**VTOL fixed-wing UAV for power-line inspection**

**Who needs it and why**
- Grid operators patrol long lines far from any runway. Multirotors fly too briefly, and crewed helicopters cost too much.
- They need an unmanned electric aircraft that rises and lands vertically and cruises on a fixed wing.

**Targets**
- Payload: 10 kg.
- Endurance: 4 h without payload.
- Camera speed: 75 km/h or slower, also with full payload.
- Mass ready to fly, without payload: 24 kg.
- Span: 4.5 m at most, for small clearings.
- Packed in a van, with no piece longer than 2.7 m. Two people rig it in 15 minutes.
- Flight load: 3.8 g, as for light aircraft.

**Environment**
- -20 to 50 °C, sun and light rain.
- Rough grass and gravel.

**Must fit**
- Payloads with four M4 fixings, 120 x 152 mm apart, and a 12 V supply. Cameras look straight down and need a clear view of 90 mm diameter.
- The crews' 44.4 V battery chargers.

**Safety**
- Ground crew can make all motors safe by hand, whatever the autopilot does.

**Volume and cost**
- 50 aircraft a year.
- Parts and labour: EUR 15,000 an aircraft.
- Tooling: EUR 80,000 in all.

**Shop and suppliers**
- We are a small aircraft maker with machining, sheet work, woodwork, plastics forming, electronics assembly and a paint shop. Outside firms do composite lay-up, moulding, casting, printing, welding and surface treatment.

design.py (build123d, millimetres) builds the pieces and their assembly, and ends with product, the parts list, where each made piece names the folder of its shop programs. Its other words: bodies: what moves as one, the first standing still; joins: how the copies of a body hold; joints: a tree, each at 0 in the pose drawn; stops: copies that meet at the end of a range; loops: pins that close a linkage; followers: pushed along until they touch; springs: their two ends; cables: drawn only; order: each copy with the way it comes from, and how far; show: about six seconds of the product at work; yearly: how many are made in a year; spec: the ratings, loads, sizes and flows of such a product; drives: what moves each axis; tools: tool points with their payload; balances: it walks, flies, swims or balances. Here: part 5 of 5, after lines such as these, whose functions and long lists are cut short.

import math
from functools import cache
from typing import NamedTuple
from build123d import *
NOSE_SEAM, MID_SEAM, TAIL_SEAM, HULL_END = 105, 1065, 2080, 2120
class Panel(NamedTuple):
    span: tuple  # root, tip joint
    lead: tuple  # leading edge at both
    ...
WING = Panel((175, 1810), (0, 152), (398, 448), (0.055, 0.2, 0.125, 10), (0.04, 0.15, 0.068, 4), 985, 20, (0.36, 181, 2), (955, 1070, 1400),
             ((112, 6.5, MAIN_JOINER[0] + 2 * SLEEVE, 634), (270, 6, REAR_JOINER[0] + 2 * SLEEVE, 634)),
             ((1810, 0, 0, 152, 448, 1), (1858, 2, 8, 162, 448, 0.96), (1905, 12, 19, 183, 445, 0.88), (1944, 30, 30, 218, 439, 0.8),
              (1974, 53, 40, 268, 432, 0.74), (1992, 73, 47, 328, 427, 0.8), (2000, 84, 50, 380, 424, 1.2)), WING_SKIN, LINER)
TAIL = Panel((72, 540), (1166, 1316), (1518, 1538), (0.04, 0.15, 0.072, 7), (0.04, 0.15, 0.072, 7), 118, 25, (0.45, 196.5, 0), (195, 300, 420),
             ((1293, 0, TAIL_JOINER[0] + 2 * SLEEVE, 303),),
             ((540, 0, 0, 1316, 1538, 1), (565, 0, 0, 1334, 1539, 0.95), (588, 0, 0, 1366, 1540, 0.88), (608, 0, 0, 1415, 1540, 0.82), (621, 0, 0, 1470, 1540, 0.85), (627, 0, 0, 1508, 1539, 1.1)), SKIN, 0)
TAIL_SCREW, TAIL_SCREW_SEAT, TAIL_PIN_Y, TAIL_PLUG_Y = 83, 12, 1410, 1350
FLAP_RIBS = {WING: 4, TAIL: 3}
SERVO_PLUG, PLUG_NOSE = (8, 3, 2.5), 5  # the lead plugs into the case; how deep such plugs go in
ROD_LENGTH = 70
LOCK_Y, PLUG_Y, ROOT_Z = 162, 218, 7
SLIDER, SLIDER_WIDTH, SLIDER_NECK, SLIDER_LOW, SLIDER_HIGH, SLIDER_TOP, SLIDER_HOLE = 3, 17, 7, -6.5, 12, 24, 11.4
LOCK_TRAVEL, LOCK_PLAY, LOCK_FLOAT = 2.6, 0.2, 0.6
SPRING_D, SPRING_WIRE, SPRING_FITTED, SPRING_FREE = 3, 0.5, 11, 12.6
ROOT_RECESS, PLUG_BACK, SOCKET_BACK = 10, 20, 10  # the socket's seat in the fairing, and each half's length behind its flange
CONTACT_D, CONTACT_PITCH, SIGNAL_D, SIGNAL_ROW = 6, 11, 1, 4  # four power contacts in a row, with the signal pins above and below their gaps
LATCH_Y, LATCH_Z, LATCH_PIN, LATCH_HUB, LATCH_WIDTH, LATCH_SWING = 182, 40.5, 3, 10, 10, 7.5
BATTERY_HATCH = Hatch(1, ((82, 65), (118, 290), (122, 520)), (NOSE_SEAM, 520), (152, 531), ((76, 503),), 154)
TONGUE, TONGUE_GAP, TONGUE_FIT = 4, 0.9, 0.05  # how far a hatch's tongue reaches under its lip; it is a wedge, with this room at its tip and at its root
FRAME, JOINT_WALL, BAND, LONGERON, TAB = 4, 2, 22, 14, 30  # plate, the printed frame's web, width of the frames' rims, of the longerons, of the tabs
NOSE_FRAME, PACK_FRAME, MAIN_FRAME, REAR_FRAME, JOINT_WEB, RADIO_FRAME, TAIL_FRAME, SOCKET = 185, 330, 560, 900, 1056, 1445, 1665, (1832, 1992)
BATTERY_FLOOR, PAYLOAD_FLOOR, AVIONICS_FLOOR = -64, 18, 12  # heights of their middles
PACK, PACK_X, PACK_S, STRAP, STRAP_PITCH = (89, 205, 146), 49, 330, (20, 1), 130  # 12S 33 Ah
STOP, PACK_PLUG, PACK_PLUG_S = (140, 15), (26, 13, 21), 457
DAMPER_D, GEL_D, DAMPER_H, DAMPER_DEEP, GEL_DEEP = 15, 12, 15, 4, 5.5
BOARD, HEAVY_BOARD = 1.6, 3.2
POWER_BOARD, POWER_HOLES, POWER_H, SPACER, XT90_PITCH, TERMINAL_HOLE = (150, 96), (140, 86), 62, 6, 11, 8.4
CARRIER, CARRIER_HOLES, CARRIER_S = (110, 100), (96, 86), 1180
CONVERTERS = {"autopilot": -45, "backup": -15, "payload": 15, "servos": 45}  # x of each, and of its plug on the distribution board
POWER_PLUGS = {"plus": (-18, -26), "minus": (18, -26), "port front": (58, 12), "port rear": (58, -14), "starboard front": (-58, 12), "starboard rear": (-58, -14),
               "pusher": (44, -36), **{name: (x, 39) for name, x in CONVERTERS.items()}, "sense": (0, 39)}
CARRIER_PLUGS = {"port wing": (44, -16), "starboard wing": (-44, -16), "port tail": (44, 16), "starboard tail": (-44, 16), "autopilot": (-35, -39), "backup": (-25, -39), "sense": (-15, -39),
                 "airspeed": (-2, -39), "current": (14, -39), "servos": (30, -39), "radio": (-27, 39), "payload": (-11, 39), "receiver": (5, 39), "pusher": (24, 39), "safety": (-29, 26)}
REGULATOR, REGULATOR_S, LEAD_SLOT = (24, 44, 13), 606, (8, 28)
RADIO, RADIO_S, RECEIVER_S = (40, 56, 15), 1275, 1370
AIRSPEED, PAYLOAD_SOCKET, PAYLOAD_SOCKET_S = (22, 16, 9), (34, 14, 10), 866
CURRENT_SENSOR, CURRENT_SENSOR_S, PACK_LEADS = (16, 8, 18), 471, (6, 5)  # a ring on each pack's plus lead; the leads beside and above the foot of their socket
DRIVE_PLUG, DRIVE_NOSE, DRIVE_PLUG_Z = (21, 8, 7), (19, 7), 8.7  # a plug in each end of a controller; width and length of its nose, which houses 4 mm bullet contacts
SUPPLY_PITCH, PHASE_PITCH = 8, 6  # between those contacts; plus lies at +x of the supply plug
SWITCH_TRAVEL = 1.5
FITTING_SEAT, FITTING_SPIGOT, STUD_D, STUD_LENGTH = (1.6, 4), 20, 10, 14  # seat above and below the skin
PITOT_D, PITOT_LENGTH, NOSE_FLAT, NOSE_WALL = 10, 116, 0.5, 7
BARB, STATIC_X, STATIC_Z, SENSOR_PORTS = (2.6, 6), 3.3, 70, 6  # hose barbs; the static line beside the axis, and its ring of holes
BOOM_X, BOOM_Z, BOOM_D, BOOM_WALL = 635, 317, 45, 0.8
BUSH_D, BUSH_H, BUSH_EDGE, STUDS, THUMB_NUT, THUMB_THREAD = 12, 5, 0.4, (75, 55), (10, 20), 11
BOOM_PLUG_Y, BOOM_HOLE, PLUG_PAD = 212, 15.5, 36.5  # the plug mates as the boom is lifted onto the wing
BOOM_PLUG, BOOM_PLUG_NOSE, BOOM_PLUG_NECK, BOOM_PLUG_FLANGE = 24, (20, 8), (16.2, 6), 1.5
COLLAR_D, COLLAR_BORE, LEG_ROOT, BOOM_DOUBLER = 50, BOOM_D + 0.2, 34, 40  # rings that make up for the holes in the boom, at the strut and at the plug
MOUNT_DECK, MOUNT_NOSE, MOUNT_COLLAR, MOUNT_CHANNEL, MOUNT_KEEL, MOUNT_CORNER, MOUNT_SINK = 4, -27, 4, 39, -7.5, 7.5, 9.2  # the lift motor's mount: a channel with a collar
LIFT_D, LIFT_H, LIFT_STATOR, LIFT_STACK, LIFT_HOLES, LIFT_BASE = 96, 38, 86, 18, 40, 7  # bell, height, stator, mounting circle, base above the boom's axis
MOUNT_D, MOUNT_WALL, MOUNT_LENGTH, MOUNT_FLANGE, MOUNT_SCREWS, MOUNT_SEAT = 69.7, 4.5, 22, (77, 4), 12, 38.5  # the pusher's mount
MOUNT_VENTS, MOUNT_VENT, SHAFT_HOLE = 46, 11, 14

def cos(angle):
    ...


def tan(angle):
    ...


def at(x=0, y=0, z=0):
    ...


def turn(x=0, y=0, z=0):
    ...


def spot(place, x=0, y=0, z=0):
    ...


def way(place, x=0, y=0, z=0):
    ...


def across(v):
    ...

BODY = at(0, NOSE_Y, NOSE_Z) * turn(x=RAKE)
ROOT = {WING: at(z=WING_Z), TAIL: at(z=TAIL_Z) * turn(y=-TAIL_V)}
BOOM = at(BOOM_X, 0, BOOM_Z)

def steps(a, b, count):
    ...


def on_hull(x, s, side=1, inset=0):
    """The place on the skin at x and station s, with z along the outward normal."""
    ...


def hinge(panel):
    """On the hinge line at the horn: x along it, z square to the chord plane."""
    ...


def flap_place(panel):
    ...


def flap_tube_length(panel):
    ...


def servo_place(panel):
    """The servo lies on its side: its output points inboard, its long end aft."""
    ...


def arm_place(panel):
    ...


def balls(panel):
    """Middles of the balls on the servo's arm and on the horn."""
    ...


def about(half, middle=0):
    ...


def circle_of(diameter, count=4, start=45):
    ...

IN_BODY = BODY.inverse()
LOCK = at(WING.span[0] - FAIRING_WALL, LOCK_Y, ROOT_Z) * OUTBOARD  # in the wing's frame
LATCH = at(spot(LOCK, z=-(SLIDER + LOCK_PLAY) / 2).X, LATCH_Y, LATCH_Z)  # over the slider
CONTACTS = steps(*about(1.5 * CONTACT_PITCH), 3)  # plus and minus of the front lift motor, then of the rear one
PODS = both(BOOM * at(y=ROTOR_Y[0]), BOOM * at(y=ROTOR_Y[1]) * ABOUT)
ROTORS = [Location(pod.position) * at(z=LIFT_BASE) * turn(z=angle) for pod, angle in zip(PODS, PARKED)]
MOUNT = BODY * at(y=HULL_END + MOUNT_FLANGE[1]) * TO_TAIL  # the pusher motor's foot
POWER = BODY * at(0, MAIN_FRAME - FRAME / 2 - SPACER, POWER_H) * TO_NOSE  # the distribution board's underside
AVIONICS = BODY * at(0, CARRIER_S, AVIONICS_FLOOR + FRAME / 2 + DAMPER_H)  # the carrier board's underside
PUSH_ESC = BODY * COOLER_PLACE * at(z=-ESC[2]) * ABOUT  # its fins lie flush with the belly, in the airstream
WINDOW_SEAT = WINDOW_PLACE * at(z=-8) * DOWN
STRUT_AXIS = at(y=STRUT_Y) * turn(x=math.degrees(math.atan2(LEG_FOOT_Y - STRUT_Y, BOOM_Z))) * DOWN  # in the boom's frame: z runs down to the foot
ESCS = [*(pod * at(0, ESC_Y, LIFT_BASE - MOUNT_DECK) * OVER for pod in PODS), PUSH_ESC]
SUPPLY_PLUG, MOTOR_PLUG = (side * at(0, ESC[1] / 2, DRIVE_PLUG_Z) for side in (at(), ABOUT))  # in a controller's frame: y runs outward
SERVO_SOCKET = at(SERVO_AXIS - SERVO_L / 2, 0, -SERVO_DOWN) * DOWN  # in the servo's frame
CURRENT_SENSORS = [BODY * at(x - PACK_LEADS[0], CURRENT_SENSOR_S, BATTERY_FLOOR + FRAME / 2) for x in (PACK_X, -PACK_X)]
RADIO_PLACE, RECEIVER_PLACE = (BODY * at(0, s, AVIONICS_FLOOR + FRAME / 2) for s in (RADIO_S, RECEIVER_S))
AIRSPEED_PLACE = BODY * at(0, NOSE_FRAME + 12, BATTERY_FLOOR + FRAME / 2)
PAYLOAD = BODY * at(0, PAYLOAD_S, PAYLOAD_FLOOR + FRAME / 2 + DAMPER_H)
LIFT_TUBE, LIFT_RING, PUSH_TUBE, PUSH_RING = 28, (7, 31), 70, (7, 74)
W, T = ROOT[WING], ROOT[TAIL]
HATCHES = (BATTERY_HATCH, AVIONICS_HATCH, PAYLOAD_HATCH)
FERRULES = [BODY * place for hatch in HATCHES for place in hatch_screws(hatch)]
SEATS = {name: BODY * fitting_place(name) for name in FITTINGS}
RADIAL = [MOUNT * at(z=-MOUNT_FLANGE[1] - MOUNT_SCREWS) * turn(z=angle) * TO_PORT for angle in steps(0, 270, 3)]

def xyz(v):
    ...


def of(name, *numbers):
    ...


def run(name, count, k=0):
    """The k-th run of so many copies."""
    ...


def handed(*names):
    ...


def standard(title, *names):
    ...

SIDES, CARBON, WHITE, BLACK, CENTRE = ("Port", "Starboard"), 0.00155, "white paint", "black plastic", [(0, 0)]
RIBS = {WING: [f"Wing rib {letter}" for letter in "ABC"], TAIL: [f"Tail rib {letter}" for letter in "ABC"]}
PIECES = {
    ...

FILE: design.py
    **standard("ISO4762 M3x20", "Board screw", "Propeller screw, thread lock"),
    **standard("ISO4762 M4x8", "Pusher motor screw, thread lock"),
    **standard("ISO7380 M4x6", "Carrier screw, thread lock", "Payload plate screw, thread lock"), **standard("ISO7380 M4x8", "Damper screw, thread lock", "Mount screw, thread lock"), **standard("ISO7380 M4x10", "Hatch screw, nylon patch"),
    **standard("ISO10642 M3x10", "Lock screw, thread lock"), **standard("ISO10642 M4x8", "Lift motor screw, thread lock"),
    **standard("ISO10511 M3", "Board nut"), **standard("ISO7040 M10", "Pusher nut"), **standard("ISO4035 M3", "Rod nut"), **standard("ISO7040 M6", "Lock nut"), **standard("ISO4035 M10", "Fitting nut", "Pitot nut"),
    **standard("ISO7089 M4", "Damper washer"), **standard("ISO7089 M6", "Lock washer"), **standard("ISO7089 M10", "Pusher washer"), **standard("INSERT M4x6", "Hatch insert"),
    **standard(f"ROD M6x{STUDS[0]}", "Front stud, thread lock"), **standard(f"ROD M6x{STUDS[1]}", "Rear stud, thread lock"), **standard(f"ROD M3x{ROD_LENGTH}", "Push rod"),
}


# ---------------------------------------------------------------- what moves
class Surface(NamedTuple):
    """One of the four control surfaces, with its panel."""
    k: int
    panel: Panel
    side: int  # 0 port, 1 starboard
    kind: str
    flap: str

    @property
    def name(self):
        return f"{SIDES[self.side]} {self.flap}".lower()

    def own(self, name):
        return f"{SIDES[self.side]} {self.kind.lower()} {name}-1"

    def shared(self, name):
        return f"{name}-{self.side + 1}"

    def end(self, name):
        return self.own(name) if self.panel is WING else self.shared(f"Tail {name}")

    def point(self, place):
        p = (ROOT[self.panel] * place).position
        return xyz(across(p) if self.side else p)

    def along(self, place, *direction):
        v = way(ROOT[self.panel] * place, *direction)
        return xyz(across(v) if self.side else v)

    @property
    def ribs(self):
        first = 2 * FLAP_RIBS[WING] * (self.panel is TAIL) + self.side * FLAP_RIBS[self.panel]
        return of("Flap rib", *range(first + 1, first + FLAP_RIBS[self.panel] + 1))

    @property
    def skins(self):
        return run(f"{self.flap} skin", 2, self.side)


SURFACES = [Surface(2 * j + side, panel, side, kind, flap) for j, (panel, kind, flap) in enumerate(((WING, "Wing", "Aileron"), (TAIL, "Tail", "Ruddervator"))) for side in (0, 1)]
ROTOR_NAMES = ["port front rotor", "port rear rotor", "starboard front rotor", "starboard rear rotor"]
PROPELLERS = ["Lift propeller CW-1", "Lift propeller CCW-1", "Lift propeller CCW-2", "Lift propeller CW-2"]
BODIES, JOINTS, LOOPS, DRIVES, STOPS, SPRINGS, FOLLOWERS = {"airframe": []}, [], [], [], [], [], []

for k, name in enumerate(ROTOR_NAMES):
    BODIES[name] = [*of("Lift motor rotor", k + 1), *of("Lift motor circlip", k + 1), *of("Lift motor magnet ring", k + 1), PROPELLERS[k], *of("Propeller clamp", k + 1), *run("Propeller screw, thread lock", 4, k)]
    JOINTS.append({"name": name, "type": "hinge", "on": "airframe", "moves": name, "at": xyz(ROTORS[k].position), "axis": [0, 0, 1]})
    DRIVES.append({"joint": name, "by": [*of("Lift motor stator", k + 1), *of("Lift motor magnet ring", k + 1)], "rated": 3, "peak": 4.4, "speed": 37800})

BODIES["pusher"] = ["Pusher motor rotor-1", "Pusher motor circlip-1", "Pusher propeller-1", "Pusher washer-1", "Pusher nut-1"]
JOINTS.append({"name": "pusher", "type": "hinge", "on": "airframe", "moves": "pusher", "at": xyz(MOUNT.position), "axis": xyz(way(MOUNT, z=-1))})
DRIVES.append({"joint": "pusher", "by": ["Pusher motor stator-1", "Pusher motor rotor-1"], "rated": 2.5, "peak": 3.8, "speed": 37200})

for s in SURFACES:
    n, axis, swing = s.k + 1, s.along(hinge(s.panel), 1 - 2 * s.side), [-s.panel.throw, s.panel.throw]
    eyes, pins = run("Rod end ball", 2, s.k), run("Rod end screw, thread lock", 2, s.k)
    BODIES[s.name] = [*s.skins, *s.ribs, s.shared(f"{s.flap} tube"), f"Horn-{n}", f"Horn pin-{n}", eyes[1], pins[1]]
    BODIES[f"{s.name} arm"] = [f"Servo output-{n}", eyes[0], pins[0]]
    BODIES[f"{s.name} rod"] = [f"Push rod-{n}", *run("Rod end", 2, s.k), *run("Rod nut", 2, s.k)]
    JOINTS += [{"name": f"{s.name} servo", "type": "hinge", "on": "airframe", "moves": f"{s.name} arm", "at": s.point(arm_place(s.panel)), "axis": axis, "range": swing},
               {"name": f"{s.name} rod", "type": "hinge", "on": f"{s.name} arm", "moves": f"{s.name} rod", "at": s.point(balls(s.panel)[0]), "axis": axis},
               {"name": s.name, "type": "hinge", "on": "airframe", "moves": s.name, "at": s.point(hinge(s.panel)), "axis": axis}]
    LOOPS.append({"between": [f"{s.name} rod", s.name], "at": s.point(balls(s.panel)[1]), "axis": axis})
    DRIVES.append({"joint": f"{s.name} servo", "by": [f"Servo case-{n}", f"Servo output-{n}"], "rated": 0.7, "peak": 2, "speed": 375})

for s in SURFACES[:2]:
    name, slider = f"{SIDES[s.side].lower()} wing lock", s.shared("Lock slider")
    ends = [s.point(LOCK * at(0, y, -(SLIDER + LOCK_PLAY) / 2)) for y in (SLIDER_LOW - SPRING_FITTED, SLIDER_LOW)]
    BODIES[name] = [slider]
    JOINTS.append({"name": name, "type": "slide", "on": "airframe", "moves": name, "at": s.point(LOCK), "axis": [0, 0, -1], "range": [0, LOCK_TRAVEL]})
    STOPS += [{"joint": name, "at": end, "between": [slider, s.shared("Lock housing")]} for end in (0, LOCK_TRAVEL)]
    SPRINGS.append({"copy": s.shared("Lock spring"), "from": ["airframe", ends[0]], "to": [name, ends[1]]})
    latch, lever = f"{SIDES[s.side].lower()} wing latch", s.shared("Latch lever")
    BODIES[latch] = [lever, s.shared("Latch pin")]
    JOINTS.append({"name": latch, "type": "hinge", "on": "airframe", "moves": latch, "at": s.point(LATCH), "axis": [1, 0, 0], "range": [0, LATCH_SWING]})
    STOPS += [{"joint": latch, "at": end, "between": [lever, s.own("fairing")]} for end in (0, LATCH_SWING)]
    FOLLOWERS.append({"joint": name, "between": [slider, lever], "toward": -1})

SWITCH_PARTS = ["Safety switch-1", "Safety button-1"]
BODIES["safety button"] = SWITCH_PARTS[1:]
JOINTS.append({"name": "safety button", "type": "slide", "on": "airframe", "moves": "safety button", "at": xyz(SEATS["switch"].position), "axis": xyz(way(SEATS["switch"], z=-1)), "range": [0, SWITCH_TRAVEL]})
STOPS += [{"joint": "safety button", "at": end, "between": SWITCH_PARTS} for end in (0, SWITCH_TRAVEL)]


# ---------------------------------------------------------------- what is bonded
def glue(one, *others):
    return [[one, other, "glue"] for other in others]


FRAMES = [f"{name} frame-1" for name in ("Nose", "Pack", "Main", "Rear", "Joint", "Radio", "Tail")]
LONGERONS, SIDE_PLATES, SEAM_TAPES = of("Longeron", 1, 2), of("Side plate", 1, 2), [f"{name}-1" for name in handed("seam tape")]
UNDER_FLOOR = [*of("Autopilot regulator", 1, 2), "Payload regulator-1", "Servo regulator-1", "Payload socket-1"]
BAYS = {"Battery": "Fore deck-1", "Avionics": "Aft deck-1", "Payload": "Fore belly-1"}
BAY_SCREWS = {"Battery": (1, 2), "Avionics": (3, 4), "Payload": (5, 6, 7, 8)}
SEAT_SHELLS = {"Dome": "Fore deck-1", "Puck": "Aft deck-1", "Disc": "Fore deck-1", "Whip": "Aft belly-1", "Switch": "Aft belly-1"}
JOINS = [
    *[join for longeron, tape in zip(LONGERONS, SEAM_TAPES) for join in glue(longeron, *FRAMES, tape)],
    *glue("Battery floor-1", *FRAMES[:3], *of("Pack stop", 1, 2), *of("Battery socket", 1, 2), *of("Current sensor", 1, 2), "Airspeed sensor-1"),
    *glue("Payload floor-1", *FRAMES[2:4], *UNDER_FLOOR),
    *glue("Avionics floor-1", *FRAMES[4:6], "Data radio-1", "Satellite receiver-1"),
    *[join for plate in SIDE_PLATES for join in glue(plate, *FRAMES[2:4], "Payload floor-1", "Main centre sleeve-1", "Rear centre sleeve-1")],
    *glue("Fore belly-1", *FRAMES[:5], *SEAM_TAPES, "Nose cap-1"), *glue("Fore deck-1", *FRAMES[2:5], *SEAM_TAPES, "Nose cap-1"),
    *[join for shell_ in ("Aft belly-1", "Aft deck-1") for join in glue(shell_, *FRAMES[4:], *SEAM_TAPES, "Tail socket-1", "Tail cap-1")],
    *glue("Ventral fin-1", "Aft belly-1", "Tail socket-1", "Foot-3"), *glue("Controller seat-1", "Aft belly-1"), *glue("Window bezel-1", "Payload hatch-1", "Payload window-1"),
    *[join for bay, shell_ in BAYS.items() for join in glue(f"{bay} rim-1", shell_, f"{bay} gasket-1")],
    *[join for bay, numbers in BAY_SCREWS.items() for join in glue(f"{bay} hatch-1", *of("Hatch ferrule", *numbers))],
    *[[f"Hatch insert-{n}", f"{bay} rim-1", "press"] for bay, numbers in BAY_SCREWS.items() for n in numbers],  # melted in
    *[[nut_, "Payload plate-1", "press"] for nut_ in run("Payload nut", 4)],  # clinched: the plate flows into an undercut that isn't drawn
    *[[f"Battery plug-{n}", f"Battery socket-{n}", "press"] for n in (1, 2)],  # plugged by hand, and held by the contacts' springs
    *[[f"{name} plug-{n}", f"Speed controller-{n}", "press"] for name in ("Controller", "Motor") for n in range(1, 6)],  # likewise
    *[[f"Servo plug-{n}", f"Servo case-{n}", "press"] for n in range(1, 5)],  # likewise
    *glue("Battery hatch-1", "Battery tongue-1"), *glue("Avionics hatch-1", "Avionics tongue-1"), *glue("Battery rim-1", "Nose cap-1"), *glue("Avionics rim-1", "Joint frame-1"),
    *[[f"{name} seat-1", shell_, "glue"] for name, shell_ in SEAT_SHELLS.items()],
    ["Autopilot-1", "Carrier board-1", "solder"], *glue("Lead bush-1", "Pusher mount-1"),
    *[[f"Battery strap-{n + 1}", f"Battery pack-{n // 2 + 1}", "tie"] for n in range(4)], *[[f"Battery strap-{n + 1}", "Battery floor-1", "tie"] for n in range(4)],  # buckled
]

for s in SURFACES:
    ribs, spar, rear, tip_rib_ = [s.shared(name) for name in RIBS[s.panel]], s.shared(f"{s.kind} spar web"), s.shared(f"{s.kind} rear web"), s.shared(f"{s.kind} tip rib")
    root, upper, lower = s.shared(f"{s.kind} root rib"), s.own("upper skin"), s.own("lower skin")
    inside = [s.own(f"{half} liner") for half in ("upper", "lower")] if s.panel.liner else [upper, lower]
    JOINS += [*glue(upper, lower), *[join for skin_ in (upper, lower) for join in glue(skin_, root, tip_rib_, s.end("hinge block"), s.end("nose tape"))], *glue(lower, f"Servo frame-{s.k + 1}"),
              *[join for face in (*inside, spar) for join in glue(face, *ribs)], *glue(rear, *inside, *ribs, root, tip_rib_), *glue(spar, tip_rib_),
              *glue(s.shared(f"{s.flap} tape"), upper, s.shared(f"{s.flap} gap film")), *glue(s.end("tip"), tip_rib_),
              *glue(s.shared(f"{s.flap} tube"), *s.ribs, f"Horn-{s.k + 1}"), *glue(s.skins[0], s.skins[1], *s.ribs), *glue(s.skins[1], *s.ribs),
              *glue(f"Horn-{s.k + 1}", s.ribs[0], f"Horn pin-{s.k + 1}"), *glue(s.ribs[0], f"Horn pin-{s.k + 1}")]
    if s.panel is WING:
        boom, tube_ = s.shared("Boom rib"), s.shared("Boom tube")
        pylons, mounts = [f"{SIDES[s.side]} {name} pylon-1" for name in ("front", "rear")], run("Motor mount", 2, s.side)
        JOINS += [*glue(boom, spar, rear, upper, lower, *inside, *run("Hard point", 2, s.side), s.shared("Main buffer"), s.shared("Rear buffer"), s.shared("Boom plug")),
                  *glue(inside[0], upper), *glue(inside[1], lower), *glue(root, spar, s.shared("Plug doubler")), *glue(s.shared("Middle hinge"), ribs[-1], rear, upper),
                  *glue(s.shared("Upper spar cap"), spar, inside[0], boom), *glue(s.shared("Lower spar cap"), spar, inside[1], boom),
                  *[join for half in ("upper", "lower") for join in glue(s.own(f"{half} root liner"), s.own(f"{half} skin"), root, boom, rear, s.shared(f"{half.title()} spar cap"))],
                  *glue(s.shared("Main wing sleeve"), root, boom), *glue(s.shared("Rear wing sleeve"), root, boom),
                  *glue(s.own("fairing"), "Fore deck-1", "Main centre sleeve-1", "Rear centre sleeve-1"), *glue(s.shared("Latch lever"), s.shared("Latch pin")),
                  *glue(tube_, *run("Boom saddle", 2, s.side), s.shared("Leg root"), *pylons, s.shared("Boom doubler"), *mounts, *run("Motor bowl", 2, s.side)), *glue(*pylons),
                  *glue(s.shared("Leg strut"), tube_, s.shared("Leg root"), s.shared("Leg")), *glue(s.shared("Leg"), pylons[0], s.shared("Foot")),
                  *[[rivet, mount, "stake"] for rivet, mount in zip(run("Neck rivet", 2, s.side), mounts)],  # set by pulling the mandrel
                  *glue(s.shared("Boom doubler"), s.shared("Boom receptacle"))]
    else:
        JOINS += [*glue(spar, upper, lower), *glue(s.shared("Tail sleeve"), root, *ribs[:2]), *glue(root, s.shared("Tail plug")),
                  *glue("Tail socket-1", s.shared("Tail joiner"), s.shared("Tail pin")), *glue(s.own("fairing"), "Aft deck-1", s.shared("Tail joiner"), s.shared("Tail receptacle"))]


# ---------------------------------------------------------------- order of assembly
def put(copies, source=None, travel=30, **more):
    return {"put": [copies] if isinstance(copies, str) else copies, **({"from": xyz(source), "travel": travel} if source is not None else {}), **more}


def group(name, source, travel, *steps_, **more):
    return [{"group": name, "steps": list(steps_)}, put(f"@{name}", source, travel, **more)]


def each(name, places, numbers, travel=20, sense=1):
    return [put(f"{name}-{n}", way(place, z=sense), travel) for n, place in zip(numbers, places)]


ABOVE, AFT, PORT, Z, Y = way(BODY, z=1), way(BODY, y=1), Vector(1, 0, 0), Vector(0, 0, 1), Vector(0, 1, 0)


def controller_steps(n, screws):
    out = way(ESCS[n - 1], z=1)
    plugs = [put(f"{name} plug-{n}", path=[xyz(way(ESCS[n - 1] * place, y=DRIVE_NOSE[1] + 0.5)), xyz(out * 40)]) for name, place in (("Controller", SUPPLY_PLUG), ("Motor", MOTOR_PLUG))]
    return [put(f"Speed controller-{n}", out, 40), put(screws, out), *plugs]


def rim_steps(bay):
    numbers, hatch = BAY_SCREWS[bay], HATCHES[list(BAYS).index(bay)]
    return group(f"{bay.lower()} rim", -ABOVE * hatch.side, 180, put(f"{bay} rim-1"), *each("Hatch insert", [FERRULES[n - 1] for n in numbers], numbers), put(f"{bay} gasket-1", ABOVE * hatch.side, 110))


def fitting_steps(name, *copies):
    out = way(SEATS[name.lower()], z=1)
    return [put(f"{name} seat-1", out), put(list(copies) or f"{name} antenna-1", out), put(f"Fitting nut-{list(SEAT_SHELLS).index(name) + 1}", -out, 12)]


def hatch_steps(bay):
    numbers, hatch = BAY_SCREWS[bay], HATCHES[list(BAYS).index(bay)]
    places = [FERRULES[n - 1] for n in numbers]
    parts = [put(f"{bay} hatch-1"), *each("Hatch ferrule", places, numbers, 10, -1)] + [put(f"{bay} tongue-1", -ABOVE, 100)] * (hatch.side > 0)
    screws = each("Hatch thumb screw", places, numbers) if bay == "Battery" else each("Hatch screw, nylon patch", places, [n - 2 for n in numbers])
    if hatch.side < 0:
        return group("payload hatch", -ABOVE, 60, *parts, put("Window bezel-1", ABOVE, 40), put("Payload window-1", way(BODY * WINDOW_SEAT, z=1), 40)) + screws
    edge, slope = BODY * on_hull(hatch.corners[0][0] / 2, hatch.reach[0]), 33 if hatch is BATTERY_HATCH else 3
    return [{"group": f"{bay.lower()} hatch", "steps": parts},
            put(f"@{bay.lower()} hatch", turn={"at": xyz(edge.position), "axis": [1, 0, 0], "angle": 0.4}, path=[xyz(way(BODY * turn(x=slope), y=(TONGUE + 1) / cos(slope))), xyz(ABOVE * 150)])] + screws

SKELETON = [
    put("Main frame-1"), put(run("Board spacer", 4), -AFT), put("Distribution board-1", -AFT), put(run("Board screw", 4), -AFT), put(run("Board nut", 4), AFT, 10),
    put("Battery floor-1", -AFT), put("Nose frame-1", -AFT, 40), put("Pack frame-1", -ABOVE, 120), put([*run("Pack stop", 2), *run("Battery socket", 2), *run("Current sensor", 2)], ABOVE, 120),
    *group("payload bay", AFT, 30, put("Payload floor-1"), put(UNDER_FLOOR, -ABOVE), put(SIDE_PLATES[0], PORT), put(SIDE_PLATES[1], -PORT)),
    put("Rear frame-1", AFT), put("Longeron-1", PORT, 120),
    *group("aft frames", -PORT, 320, put("Joint frame-1"), put("Avionics floor-1", AFT, 40), put("Radio frame-1", AFT)),
    put("Tail frame-1", -PORT, 320), put("Longeron-2", -PORT, 120), put(SEAM_TAPES[0], PORT, 120), put(SEAM_TAPES[1], -PORT, 120),
    put([*run("Damper", 4), *run("Gel mount", 4)], ABOVE), put(run("Damper washer", 4), -ABOVE, 12), put(run("Damper screw, thread lock", 8), -ABOVE, 12),
    *group("payload plate", ABOVE, 160, put("Payload plate-1"), put(run("Payload nut", 4), ABOVE, 10)), put(run("Payload plate screw, thread lock", 4), ABOVE, 12),
    *group("autopilot", ABOVE, 120, put("Carrier board-1"), put("Autopilot-1", ABOVE), put(run("Autopilot screw, thread lock", 4), -ABOVE, 10)), put(run("Carrier screw, thread lock", 4), ABOVE, 12),
    put(["Data radio-1", "Satellite receiver-1", "Airspeed sensor-1"], ABOVE, 160),
]

FUSELAGE = [
    *SKELETON,
    *group("fore belly", -ABOVE, 200, put("Fore belly-1"), *rim_steps("Payload")),
    *group("aft belly", -ABOVE, 200, put("Aft belly-1"), put("Controller seat-1", ABOVE, 110), *fitting_steps("Whip"), *fitting_steps("Switch", *SWITCH_PARTS)),
    *group("nose", ABOVE, 220, put("Nose cap-1"), put("Pitot tube-1", -AFT), put("Pitot nut-1", AFT, 20)),
    put(["Tail socket-1", "Tail cap-1"], ABOVE, 140),
    *group("fore deck", ABOVE, 220, put("Fore deck-1"), *rim_steps("Battery"), *fitting_steps("Dome"), *fitting_steps("Disc")),
    *group("aft deck", ABOVE, 200, put("Aft deck-1"), *rim_steps("Avionics"), *fitting_steps("Puck")),
    put(["Main centre sleeve-1", "Rear centre sleeve-1"], PORT, 360), put("Ventral fin-1", -Z, 80), put("Foot-3", -Z, 10),
    *group("pusher drive", AFT, 40, put("Pusher mount-1"), put("Lead bush-1", -AFT, 30), put(["Pusher motor base-1", "Pusher motor stator-1", *run("Pusher motor bearing", 2), "Pusher motor rotor-1", "Pusher motor circlip-1"], AFT), put(run("Pusher motor screw, thread lock", 4), -AFT)),
    *each("Mount screw, thread lock", RADIAL, (1, 2, 3, 4)), *controller_steps(5, run("Pusher controller screw", 2)),
]


def surface_steps(s):
    """The control surface goes in from behind, with its hinges on its tube; then the tip, the servo on its cover, and the push rod."""
    n, out, up = s.k + 1, Vector(s.along(hinge(s.panel), 1)), Vector(s.along(at(), 0, 0, 1))
    face, length = Vector(s.along(flap_place(s.panel), 0, 0, 1)), flap_tube_length(s.panel)
    ends, eyes, nuts = (run(name, 2, s.k) for name in ("Rod end", "Rod end ball", "Rod nut"))
    aft = Vector(s.along(hinge(s.panel), 0, 1))
    threaded = [*s.ribs[:2], *[s.shared("Middle hinge")] * (s.panel is WING), *s.ribs[2:]]
    return [
        *group(s.name, aft, 130, put(s.shared(f"{s.flap} tube")), *[put(copy, out, length) for copy in threaded], put(f"Horn-{n}", -out), put(f"Horn pin-{n}", -out, 10),
               put(s.skins[0], face), put(s.skins[1], -face), put(s.end("hinge block"), -out)),
        put(s.end("tip"), out), put(s.shared(f"{s.flap} tape"), up), put(s.shared(f"{s.flap} gap film"), up),
        *group(f"{s.name} servo", -up, 40, put(s.own("servo cover")), put([f"Servo case-{n}", f"Servo output-{n}"], up, 50), put(run("Servo screw", 4, s.k), -out, 11), put(f"Servo plug-{n}", out, 15)),
        put(run("Cover screw", 4, s.k), -up),
        *group(f"{s.name} rod", -out, 10, put(f"Push rod-{n}"), put(nuts[0], -aft, 12), put(nuts[1], aft, 12), put([ends[0], eyes[0]], -aft, 12), put([ends[1], eyes[1]], aft, 12)),
        put(run("Rod end screw, thread lock", 2, s.k), -out, 12),
    ]


def pod_steps(k):
    n, end = k + 1, way(PODS[k], y=-1)
    motor = [*(f"Lift motor {name}-{n}" for name in ("base", "stator", "magnet ring", "rotor", "circlip")), *run("Lift motor bearing", 2, k)]
    return [put(f"Motor mount-{n}", end, 40), put(f"Motor bowl-{n}", end, 150), put(f"Neck rivet-{n}", -Z),
            put(motor, Z, 50), put(run("Lift motor screw, thread lock", 4, k), -Z, 40), *controller_steps(n, run("Controller screw, thread lock", 2, k))]


def wing_steps(s):
    out, side, ribs = Vector(s.along(at(), 1)), SIDES[s.side], [s.shared(name) for name in RIBS[WING]]
    lock = group(f"{side} lock", -out, 70, put(s.shared("Lock housing")), put(s.shared("Lock slider"), out), put(s.shared("Lock spring"), out))
    fairing = group(f"{side} fairing", out, 100, put(s.own("fairing")), *lock, put(run("Lock screw, thread lock", 2, s.side), out), put(s.shared("Latch lever"), Z), put(s.shared("Latch pin"), out, 15),
                    put(s.shared("Root socket"), out), put(run("Socket screw", 2, s.side), out))
    root = group(f"{side} root rib", -out, 40, put(s.shared("Wing root rib")), put(s.shared("Plug doubler"), out), put(s.shared("Lock pin"), -out), put(s.shared("Lock washer"), out), put(s.shared("Lock nut"), out),
                 put(s.shared("Root plug"), -out), put(run("Plug screw", 2, s.side), -out))
    wing = group(f"{side} wing", out, 480, put(s.shared("Wing spar web")), put([*ribs, s.shared("Boom rib")], -Z, 60), put(s.shared("Wing rear web"), Z, 40),
                 put(s.shared("Upper spar cap"), Z), put(s.shared("Lower spar cap"), -Z), put([s.shared("Main buffer"), s.shared("Rear buffer")], -out),
                 put([s.shared("Main wing sleeve"), s.shared("Rear wing sleeve")], -out, 470), *root,
                 put(s.shared("Wing tip rib"), out), *group(f"{side} wing upper skin", Z, 70, put(s.own("upper skin")), put(s.own("nose tape"), (Y - Z).normalized()), put([s.own("upper root liner"), s.own("upper liner")], -Z, 50)),
                 *group(f"{side} wing lower skin", -Z, 60, put(s.own("lower skin")), put([s.own("lower root liner"), s.own("lower liner")], Z), put(f"Servo frame-{s.k + 1}", Z)),
                 put(run("Hard point", 2, s.side), Z), put(s.shared("Boom plug"), -Z), *surface_steps(s), aside={s.shared("Lock slider"): [0, 0, -LOCK_TRAVEL]})
    saddles, down = run("Boom saddle", 2, s.side), way(STRUT_AXIS, z=1)
    boom = group(f"{side} boom", -Z, 80, put(s.shared("Boom tube")), put(s.shared("Boom doubler"), Y, 580), put(saddles[0], -Y, 560), put(saddles[1], Y, 440), put([s.shared("Front stud, thread lock"), s.shared("Rear stud, thread lock")], Z, 50),
                 put(s.shared("Leg root"), -Y, 460), put(s.shared("Boom receptacle"), Z), put(f"{side} front pylon-1", -Y, 700), put(f"{side} rear pylon-1", Y, 480),
                 put(s.shared("Leg strut"), down, 70), put(s.shared("Leg"), down, 260), put(s.shared("Foot"), -Z, 10), *pod_steps(2 * s.side), *pod_steps(2 * s.side + 1))
    return fairing, wing + boom + [put(run("Spring washer", 2, s.side), Z), put(run("Thumb nut", 2, s.side), Z)]


def tail_steps(s):
    out, up, side = Vector(s.along(at(), 1)), Vector(s.along(at(), 0, 0, 1)), SIDES[s.side]
    return [put([s.shared("Tail joiner"), s.shared("Tail pin")], out, 70), put(s.own("fairing"), out, 270), put(s.shared("Tail receptacle"), out),
            *group(f"{side} tail", out, 240, put(s.shared("Tail spar web")), put([s.shared(name) for name in RIBS[TAIL]], -up, 40), put(s.shared("Tail rear web"), Y),
                   put(s.shared("Tail sleeve"), -out, 220), put(s.shared("Tail root rib"), -out), put(s.shared("Tail plug"), -out), put(s.shared("Tail tip rib"), out),
                   *group(f"{side} tail upper skin", up, 40, put(s.own("upper skin")), put(s.end("nose tape"), (Y - up).normalized())),
                   *group(f"{side} tail lower skin", -up, 40, put(s.own("lower skin")), put(f"Servo frame-{s.k + 1}", up)), *surface_steps(s)),
            put(s.shared("Tail screw, nylon patch"), up)]


WINGS = [wing_steps(s) for s in SURFACES[:2]]
ORDER = [*FUSELAGE, *WINGS[0][0], *WINGS[1][0], *tail_steps(SURFACES[2]), *tail_steps(SURFACES[3]), put(["Main joiner-1", "Rear joiner-1"], PORT, 810), *WINGS[0][1], *WINGS[1][1],
         put(PROPELLERS, Z), put(run("Propeller clamp", 4), Z), put(run("Propeller screw, thread lock", 16), Z),
         put("Pusher propeller-1", AFT), put("Pusher washer-1", AFT), put("Pusher nut-1", AFT),
         put(run("Battery pack", 2), ABOVE, 260), put(run("Battery strap", 4), in_place="threaded"), put(run("Battery plug", 2), ABOVE, 40), *hatch_steps("Battery"), *hatch_steps("Avionics"), *hatch_steps("Payload")]


# ---------------------------------------------------------------- cables and the pitot's hoses
# Signal leads of four and five cores are drawn with three; slack at the plugs, and the ties that hold the looms to the frames, are left out
def cable(d, finish, *points):
    """A run through corners, each rounded to three diameters or more."""
    legs = [b - a for a, b in zip(points, points[1:])]
    through = [(points[0], legs[0])]
    for corner, before, after in zip(points[1:], legs, legs[1:]):
        reach = max(3.1 * d * tan(before.get_angle(after) / 2), min(before.length / 3, after.length / 3, 2 * d))
        through += [(corner - before.normalized() * reach, before), (corner + after.normalized() * reach, after)]
    through.append((points[-1], legs[-1]))
    kept = [now for now, last in zip(through, [None, *through]) if not last or (now[0] - last[0]).length > 0.5]
    return {"d": d, "finish": finish, "through": [["airframe", xyz(p), xyz(v.normalized())] for p, v in kept]}


def lead(cores, *points):
    """Cores of one diameter side by side."""
    d, finishes = cores
    return [cable(d, finish, *[p + Vector(1, 1, 1) * (0.7 * d * (k - (len(finishes) - 1) / 2)) for p in points]) for k, finish in enumerate(finishes)]


def via(place, *points):
    return [spot(place, *p) for p in points]


def opposite(run_):
    return {**run_, "through": [[body, xyz(across(Vector(p))), xyz(across(Vector(v)))] for body, p, v in run_["through"]]}


def from_power(name, rise, dx=0, dy=0):
    x, y = POWER_PLUGS[name]
    return via(POWER, (x + dx, y + dy, HEAVY_BOARD), (x + dx, y + dy, rise))


def from_carrier(name, rise):
    return via(AVIONICS, (*CARRIER_PLUGS[name], BOARD), (*CARRIER_PLUGS[name], rise))


def to_servo(panel, y, z):
    """Over the servo's frame at that y and z, and down into its plug."""
    end, bend = via(servo_place(panel) * SERVO_SOCKET, *[(0, 0, SERVO_PLUG[2] + reach) for reach in (0, 3.5)])
    return via(ROOT[panel], (bend.X, y, z), (bend.X, bend.Y, z), tuple(bend), tuple(end))


def from_plug(place, reach, x=0):
    """Out of the back of a controller's plug."""
    return via(place, (x, DRIVE_PLUG[1], 0), (x, DRIVE_PLUG[1] + reach, 0))


def inside_body(point):
    return tuple((IN_BODY * Location(point)).position)


def from_fitting(name, drop):
    return via(SEATS[name], *[(0, 0, FITTING_SEAT[0] - STUD_LENGTH - z) for z in (0, drop)])


RED, DARK, GREY = "red rubber", "black rubber", "grey rubber"
POLES = ((1, RED), (-1, DARK))
SUPPLY, TWIN, SIGNAL = (1.8, (RED, DARK)), (1.2, (GREY, DARK)), (1.1, (GREY, RED, DARK))
SOCKET_X, PLUG_X, PLUG_TOP, RECEPTACLE_FOOT = WING.span[0] - ROOT_RECESS - SOCKET_BACK, WING.span[0] + PLUG_BACK, PLUG_PAD + BOOM_PLUG_NECK[1], COLLAR_D / 2 - BOOM_PLUG_NECK[1]
ROOT_S, ROOT_H = inside_body(spot(W, 0, PLUG_Y, ROOT_Z))[1:]
FRONT_S, CARRIER_H = MAIN_FRAME - FRAME / 2 - SPACER, AVIONICS_FLOOR + FRAME / 2 + DAMPER_H
PHASES, BOOM_LANE = steps(-PHASE_PITCH, PHASE_PITCH, 2), LIFT_BASE - MOUNT_DECK - DRIVE_PLUG_Z


def lift_loom(hand):
    """The leads of one side's lift motors, laid to port. With hand -1 the poles change sides, so that the mirrored loom has the same pinout at the boom's and the controllers' plugs."""
    loom = []
    for k, name in enumerate(("port front", "port rear")):
        ahead = 2 * k - 1
        supply, past_strut = ESCS[k] * SUPPLY_PLUG, [BOOM_PLUG_Y + ahead * run_ for run_ in (130, 230)]
        for pole, finish in POLES:
            lane, h, side = 2 * k + (pole < 0), POWER_H + POWER_PLUGS[name][1] + XT90_PITCH / 2 * pole, pole * ahead * hand
            x, y, dx, dy = 84 - 4.5 * lane, CONTACTS[lane], 2.3 * side, 2.3 * ahead
            loom += [
                cable(4, finish, *from_power(name, 48, dy=XT90_PITCH / 2 * pole), *via(BODY, (84, FRONT_S - 48, h), (84, 600, h), (x, 700, 66), (x, 742, ROOT_H), (x, ROOT_S + y, ROOT_H)), spot(W, SOCKET_X, PLUG_Y + y, ROOT_Z)),
                cable(4, finish, *via(W, (PLUG_X, PLUG_Y + y, ROOT_Z), (500, PLUG_Y + y, ROOT_Z + 2), (590, BOOM_PLUG_Y + dy, 10 + dx), (BOOM_X + dx, BOOM_PLUG_Y + dy, 10 + dx)), spot(BOOM, dx, BOOM_PLUG_Y + dy, PLUG_TOP)),
                cable(4, finish, *via(BOOM, (dx, BOOM_PLUG_Y + dy, RECEPTACLE_FOOT), (dx, BOOM_PLUG_Y + dy, BOOM_LANE), *[(12 * side, u, BOOM_LANE) for u in past_strut]), *from_plug(supply, 80, SUPPLY_PITCH / 2 * pole * hand)[::-1])]
        loom += [*lead(TWIN, *via(BOOM, (0, BOOM_PLUG_Y + 5.5 * ahead, RECEPTACLE_FOOT), (0, BOOM_PLUG_Y + 5.5 * ahead, 2), *[(12, u, 2) for u in past_strut]), *from_plug(supply, 80)[::-1]),
                 *[cable(4, DARK, *run_, Vector(run_[-1].X, run_[-1].Y, BOOM_Z + LIFT_BASE + LIFT_TUBE - LIFT_STACK - 1)) for x in PHASES for run_ in [from_plug(ESCS[k] * MOTOR_PLUG, 14, x)]]]
    return loom


PORT_CABLES = [
    *lead(SIGNAL, *from_carrier("port wing", 26), *via(BODY, (44, 930, CARRIER_H + 26), (60, 800, CARRIER_H + 26), (60, ROOT_S, ROOT_H + 4)), spot(W, SOCKET_X, PLUG_Y, ROOT_Z + SIGNAL_ROW)),
    *lead(SIGNAL, *via(W, (PLUG_X, PLUG_Y + CONTACT_PITCH, ROOT_Z - SIGNAL_ROW), (BOOM_X - 6, BOOM_PLUG_Y, 3)), spot(BOOM, -6, BOOM_PLUG_Y, PLUG_TOP)),
    *lead(SIGNAL, *via(W, (PLUG_X, PLUG_Y + CONTACT_PITCH, ROOT_Z + SIGNAL_ROW), (590, BOOM_PLUG_Y + 7, 19), (660, BOOM_PLUG_Y + 7, 19), (900, 232, 6), (962, 232, 6), (976, 232, 14)), *to_servo(WING, 232, 14)),
    *lead(SIGNAL, *from_carrier("port tail", 18), *via(BODY, (26, RADIO_FRAME, 46), (10, TAIL_FRAME, 30), (8, 1880, 32)), *via(T, (16, TAIL_PLUG_Y, 0), (TAIL.span[0] - 9, TAIL_PLUG_Y, 0))),
    *lead(SIGNAL, *via(T, (TAIL.span[0] + 10, TAIL_PLUG_Y, 0), (105, TAIL_PLUG_Y, 1), (105, 1320, 11)), *to_servo(TAIL, 1320, 11))]

PACK_END, BAY_H, SOCKET_H = PACK_S + PACK[1] / 2, PAYLOAD_FLOOR - FRAME / 2, BATTERY_FLOOR + FRAME / 2
RADIO_H, INLET_S, OUTLET_S = AVIONICS_FLOOR + FRAME / 2 + RADIO[2] / 2, *about(8, REGULATOR_S)
ALONG_BAY = [(0, MAIN_FRAME + 20, -22), (-96, 640, -12), (-96, REAR_FRAME + 20, -12), (-20, 980, CARRIER_H + 20)]

# Power: ready to fly it weighs about 28.5 kg with cables, paint and glue, and 38.5 kg with the payload.
#   Each lift rotor then gives 9.6 kg at 5,170 rpm and 2.9 N m, and 14.3 kg at its peak of 6,300 rpm and 4.4 N m: a thrust of 1.5 times the weight.
#   Without payload it cruises at 65 km/h on about 570 W, for 4.1 h on 85% of the packs' 2.93 kWh, less two minutes of hover.
# 44.4 V: two 12S packs in parallel, each 95 A lasting and 300 A for 10 s, on 8 AWG leads through its own anti-spark plug and current sensor to two M8 terminals on the distribution board.
#   Hovering with the full payload takes 166 A, the transition 231 A, and all five motors at their peak, for 10 s at most, 385 A; board, terminals and plugs bear that.
#   Unplugging the packs isolates everything; each pack's protection board guards the heavy leads against a short circuit.
#   Lift motors, 41.5 A in the hover and 80 A peak each: XT90 on the board, 10 AWG pair, a 100 A contact for each lead in the root plug, boom plug, an 80 A controller under each motor, three 10 AWG phase leads.
#   Pusher motor: XT90 on the board, 10 AWG pair along the keel, the 80 A controller in the belly, three 10 AWG phase leads.
#     Its controller holds the current to 65 A, or 3.8 N m: standing, the propeller then turns at about 5,000 rpm, and it reaches 6,200 only at speed.
#   The four converters: each through its own fuse on the board, 2 A for each of the autopilot's, 3 A for the payload's and 4 A for the servos'.
# 5.3 V, 5 A: two autopilot regulators, joined by diodes on the carrier board, for autopilot, radio, satellite receiver, airspeed and current sensors, each on its own lead.
# 7.4 V, 10 A: servo regulator to the carrier board; with the pulses, through root and tail plugs to the four servos, 2.5 A each at stall.
# 12 V, 5 A: payload regulator to the payload socket, which also has a serial line to the autopilot and a video line to the radio.
# The autopilot's nine pulse outputs drive the controllers and servos. The five for the motors pass a gate on the carrier board that only the latched safety switch opens:
#   with the switch out, the motors stop whatever the autopilot does. It sits on the tail cone, clear of all five propellers. In flight a radio command stops them.
# The autopilot reads the packs' voltage from the divider on the distribution board. The motors are sensorless and have no brakes.
CABLES = [
    *lift_loom(1), *PORT_CABLES, *map(opposite, lift_loom(-1) + PORT_CABLES),
    *[run_ for way_ in (1, -1) for pole, finish in POLES for x, h in [(way_ * PACK_X - PACK_LEADS[0] * pole, SOCKET_H + PACK_LEADS[1])] for run_ in (
        cable(6, finish, *via(BODY, (x, PACK_END, 50), (x, PACK_PLUG_S, 50), (x, PACK_PLUG_S, SOCKET_H + 2 * PACK_PLUG[2]))),
        cable(6, finish, *via(BODY, (x, PACK_PLUG_S + PACK_PLUG[1] / 2, h), (x, FRONT_S - 60 + 4 * pole, h)), *from_power("plus" if pole > 0 else "minus", 60 - 4 * pole, dx=3.2 * way_)[::-1]))],
    *[cable(4, finish, *from_power("pusher", 44, dx=XT90_PITCH / 2 * pole), *via(BODY, (x, FRONT_S - 44, -12), (x, 580, -12), (96 + u, 640, -12), (96 + u, REAR_FRAME + 20, -12), (22 + u, 1000, -116), (22 + u, CARRIER_S + 40, -112), (u, RADIO_FRAME, -76)),
            *from_plug(PUSH_ESC * SUPPLY_PLUG, 36, SUPPLY_PITCH / 2 * pole)[::-1]) for pole, finish in POLES for x, u in [(POWER_PLUGS["pusher"][0] + XT90_PITCH / 2 * pole, 2.3 * pole)]],
    *[cable(4, DARK, *from_plug(PUSH_ESC * MOTOR_PLUG, 30, x), *via(BODY, (10 + u, TAIL_FRAME, v - 44), (18 + u, SOCKET[0] - 20, v - 17), (18 + u, SOCKET[1] + 10, v - 17),
                                                                    (MOUNT_VENTS / 2 + u, TAIL_SEAM, v), (MOUNT_VENTS / 2 + u, HULL_END + MOUNT_FLANGE[1] + 20, v))) for x, (u, v) in zip(PHASES, circle_of(4.8, 3, -30))],
    *lead(TWIN, *from_carrier("pusher", 16), *via(AVIONICS, (70, CARRIER_PLUGS["pusher"][1], 16), (70, CARRIER_PLUGS["pusher"][1], -42)), *via(BODY, (0, RADIO_FRAME, -70)), *from_plug(PUSH_ESC * SUPPLY_PLUG, 36)[::-1]),
    *[core for name, x in CONVERTERS.items() for core in lead(SUPPLY, *from_power(name, 26), *via(BODY, (x, FRONT_S - 26, 124), (x, INLET_S, 124), (x, INLET_S, BAY_H)))],
    *[core for name, x in CONVERTERS.items() if name != "payload" for core in lead(SUPPLY, *via(BODY, (x, OUTLET_S, BAY_H), (x, OUTLET_S, CARRIER_H + 28)), *from_carrier(name, 28)[::-1])],
    *lead(SUPPLY, *via(BODY, (CONVERTERS["payload"], OUTLET_S, BAY_H), (CONVERTERS["payload"], OUTLET_S, 50), (9, PAYLOAD_SOCKET_S, 50), (9, PAYLOAD_SOCKET_S, BAY_H))),
    *lead(SIGNAL, *via(BODY, (0, PAYLOAD_SOCKET_S, BAY_H), (0, PAYLOAD_SOCKET_S, CARRIER_H + 36)), *from_carrier("payload", 36)[::-1]),
    cable(3, GREY, *via(BODY, (-9, PAYLOAD_SOCKET_S, BAY_H), (-9, PAYLOAD_SOCKET_S, CARRIER_H + 40)), *via(RADIO_PLACE, (12, -10, DAMPER_H + 40), (12, -10, RADIO[2]))),
    *lead(TWIN, *from_power("sense", 22), *via(BODY, (0, FRONT_S - 22, 122), (0, MAIN_FRAME + 20, 122), (0, 640, CARRIER_H + 32)), *from_carrier("sense", 32)[::-1]),
    *lead(SIGNAL, *via(AIRSPEED_PLACE, (0, 0, AIRSPEED[2]), (0, 0, 40)), *via(BODY, (0, PACK_END + 30, -22), *ALONG_BAY), *from_carrier("airspeed", 20)[::-1]),
    *[core for k, place in enumerate(CURRENT_SENSORS) for core in lead(SIGNAL, *via(place, (0, 0, CURRENT_SENSOR[2]), (0, 0, 36)), *via(BODY * at(z=-4 - 4 * k), *ALONG_BAY), *from_carrier("current", 16 - 4 * k)[::-1])],
    *[cable(3, "clear", *via(BODY, (x, NOSE_FLAT + STUD_LENGTH + BARB[1], 0), (x, 60, 0), (x, 130, -30)), *via(AIRSPEED_PLACE, *[(port, -AIRSPEED[1] / 2 - BARB[1] - reach, AIRSPEED[2] / 2) for reach in (20, 0)]))
      for x, port in ((0, 0), (STATIC_X, SENSOR_PORTS))],
    *lead(SIGNAL, *from_carrier("radio", 24), *via(RADIO_PLACE, (-12, -20, DAMPER_H + 24), (-12, -20, RADIO[2]))),
    *lead(SIGNAL, *from_carrier("receiver", 20), *via(RECEIVER_PLACE, (0, -20, DAMPER_H + 20), (0, -20, RADIO[2]))),
    *lead(TWIN, *from_fitting("switch", 24), *via(BODY, (-10, TAIL_FRAME, 20), (-20, RADIO_FRAME, 50)), *from_carrier("safety", 30)[::-1]),
    cable(2.5, DARK, *from_fitting("dome", 55), *via(RECEIVER_PLACE, (12, 0, 56), (12, 0, RADIO[2]))),
    cable(2.5, DARK, *from_fitting("puck", 20), *via(RECEIVER_PLACE, (0, 18, 36), (0, 18, RADIO[2]))),
    cable(2.5, DARK, *from_fitting("disc", 22), *via(BODY, (-16, 870, 112), (-16, 940, 80)), *via(RADIO_PLACE, (-12, 0, 56), (-12, 0, RADIO[2]))),
    cable(2.5, DARK, *from_fitting("whip", 22), *via(BODY, (-72, RADIO_S + 20, -24), (-72, RADIO_S + 20, RADIO_H), (-RADIO[0] / 2, RADIO_S + 20, RADIO_H))),
]

SPIN = dict(zip(ROTOR_NAMES, (-1, 1, 1, -1)))
product = {
    "name": "VTOL fixed-wing UAV",
    "yearly": 50,
    "pieces": PIECES,
    "bodies": BODIES,
    "joins": JOINS,
    "joints": JOINTS,
    "loops": LOOPS,
    "stops": STOPS,
    "springs": SPRINGS,
    "followers": FOLLOWERS,
    "drives": DRIVES,
    "tools": [{"on": "Payload plate-1", "at": xyz(PAYLOAD.position), "payload_kg": 10}],
    "balances": True,
    "cables": CABLES,
    "order": ORDER,
    "show": [
        {"move": {"port aileron servo": 20, "starboard aileron servo": -20, "port ruddervator servo": 25, "starboard ruddervator servo": 25}, "seconds": 0.7},
        {"move": {"port aileron servo": -20, "starboard aileron servo": 20, "port ruddervator servo": -25, "starboard ruddervator servo": -25}, "seconds": 0.9},
        {"move": {f"{s.name} servo": 0 for s in SURFACES}, "seconds": 0.5},
        {"move": {name: 1080 * sense for name, sense in SPIN.items()}, "seconds": 1.5, "steady": True},
        {"move": {**{name: 2160 * sense for name, sense in SPIN.items()}, "pusher": 1080}, "seconds": 1.5, "steady": True},
        {"move": {"pusher": 2160, "port aileron servo": 10, "starboard aileron servo": -10, "port ruddervator servo": -10, "starboard ruddervator servo": -10}, "seconds": 1.3, "steady": True},
    ],
    "spec": {"grams": 24000,
             "volts": 44.4, "run_hours": 4, "celsius": [-20, 50]},
}
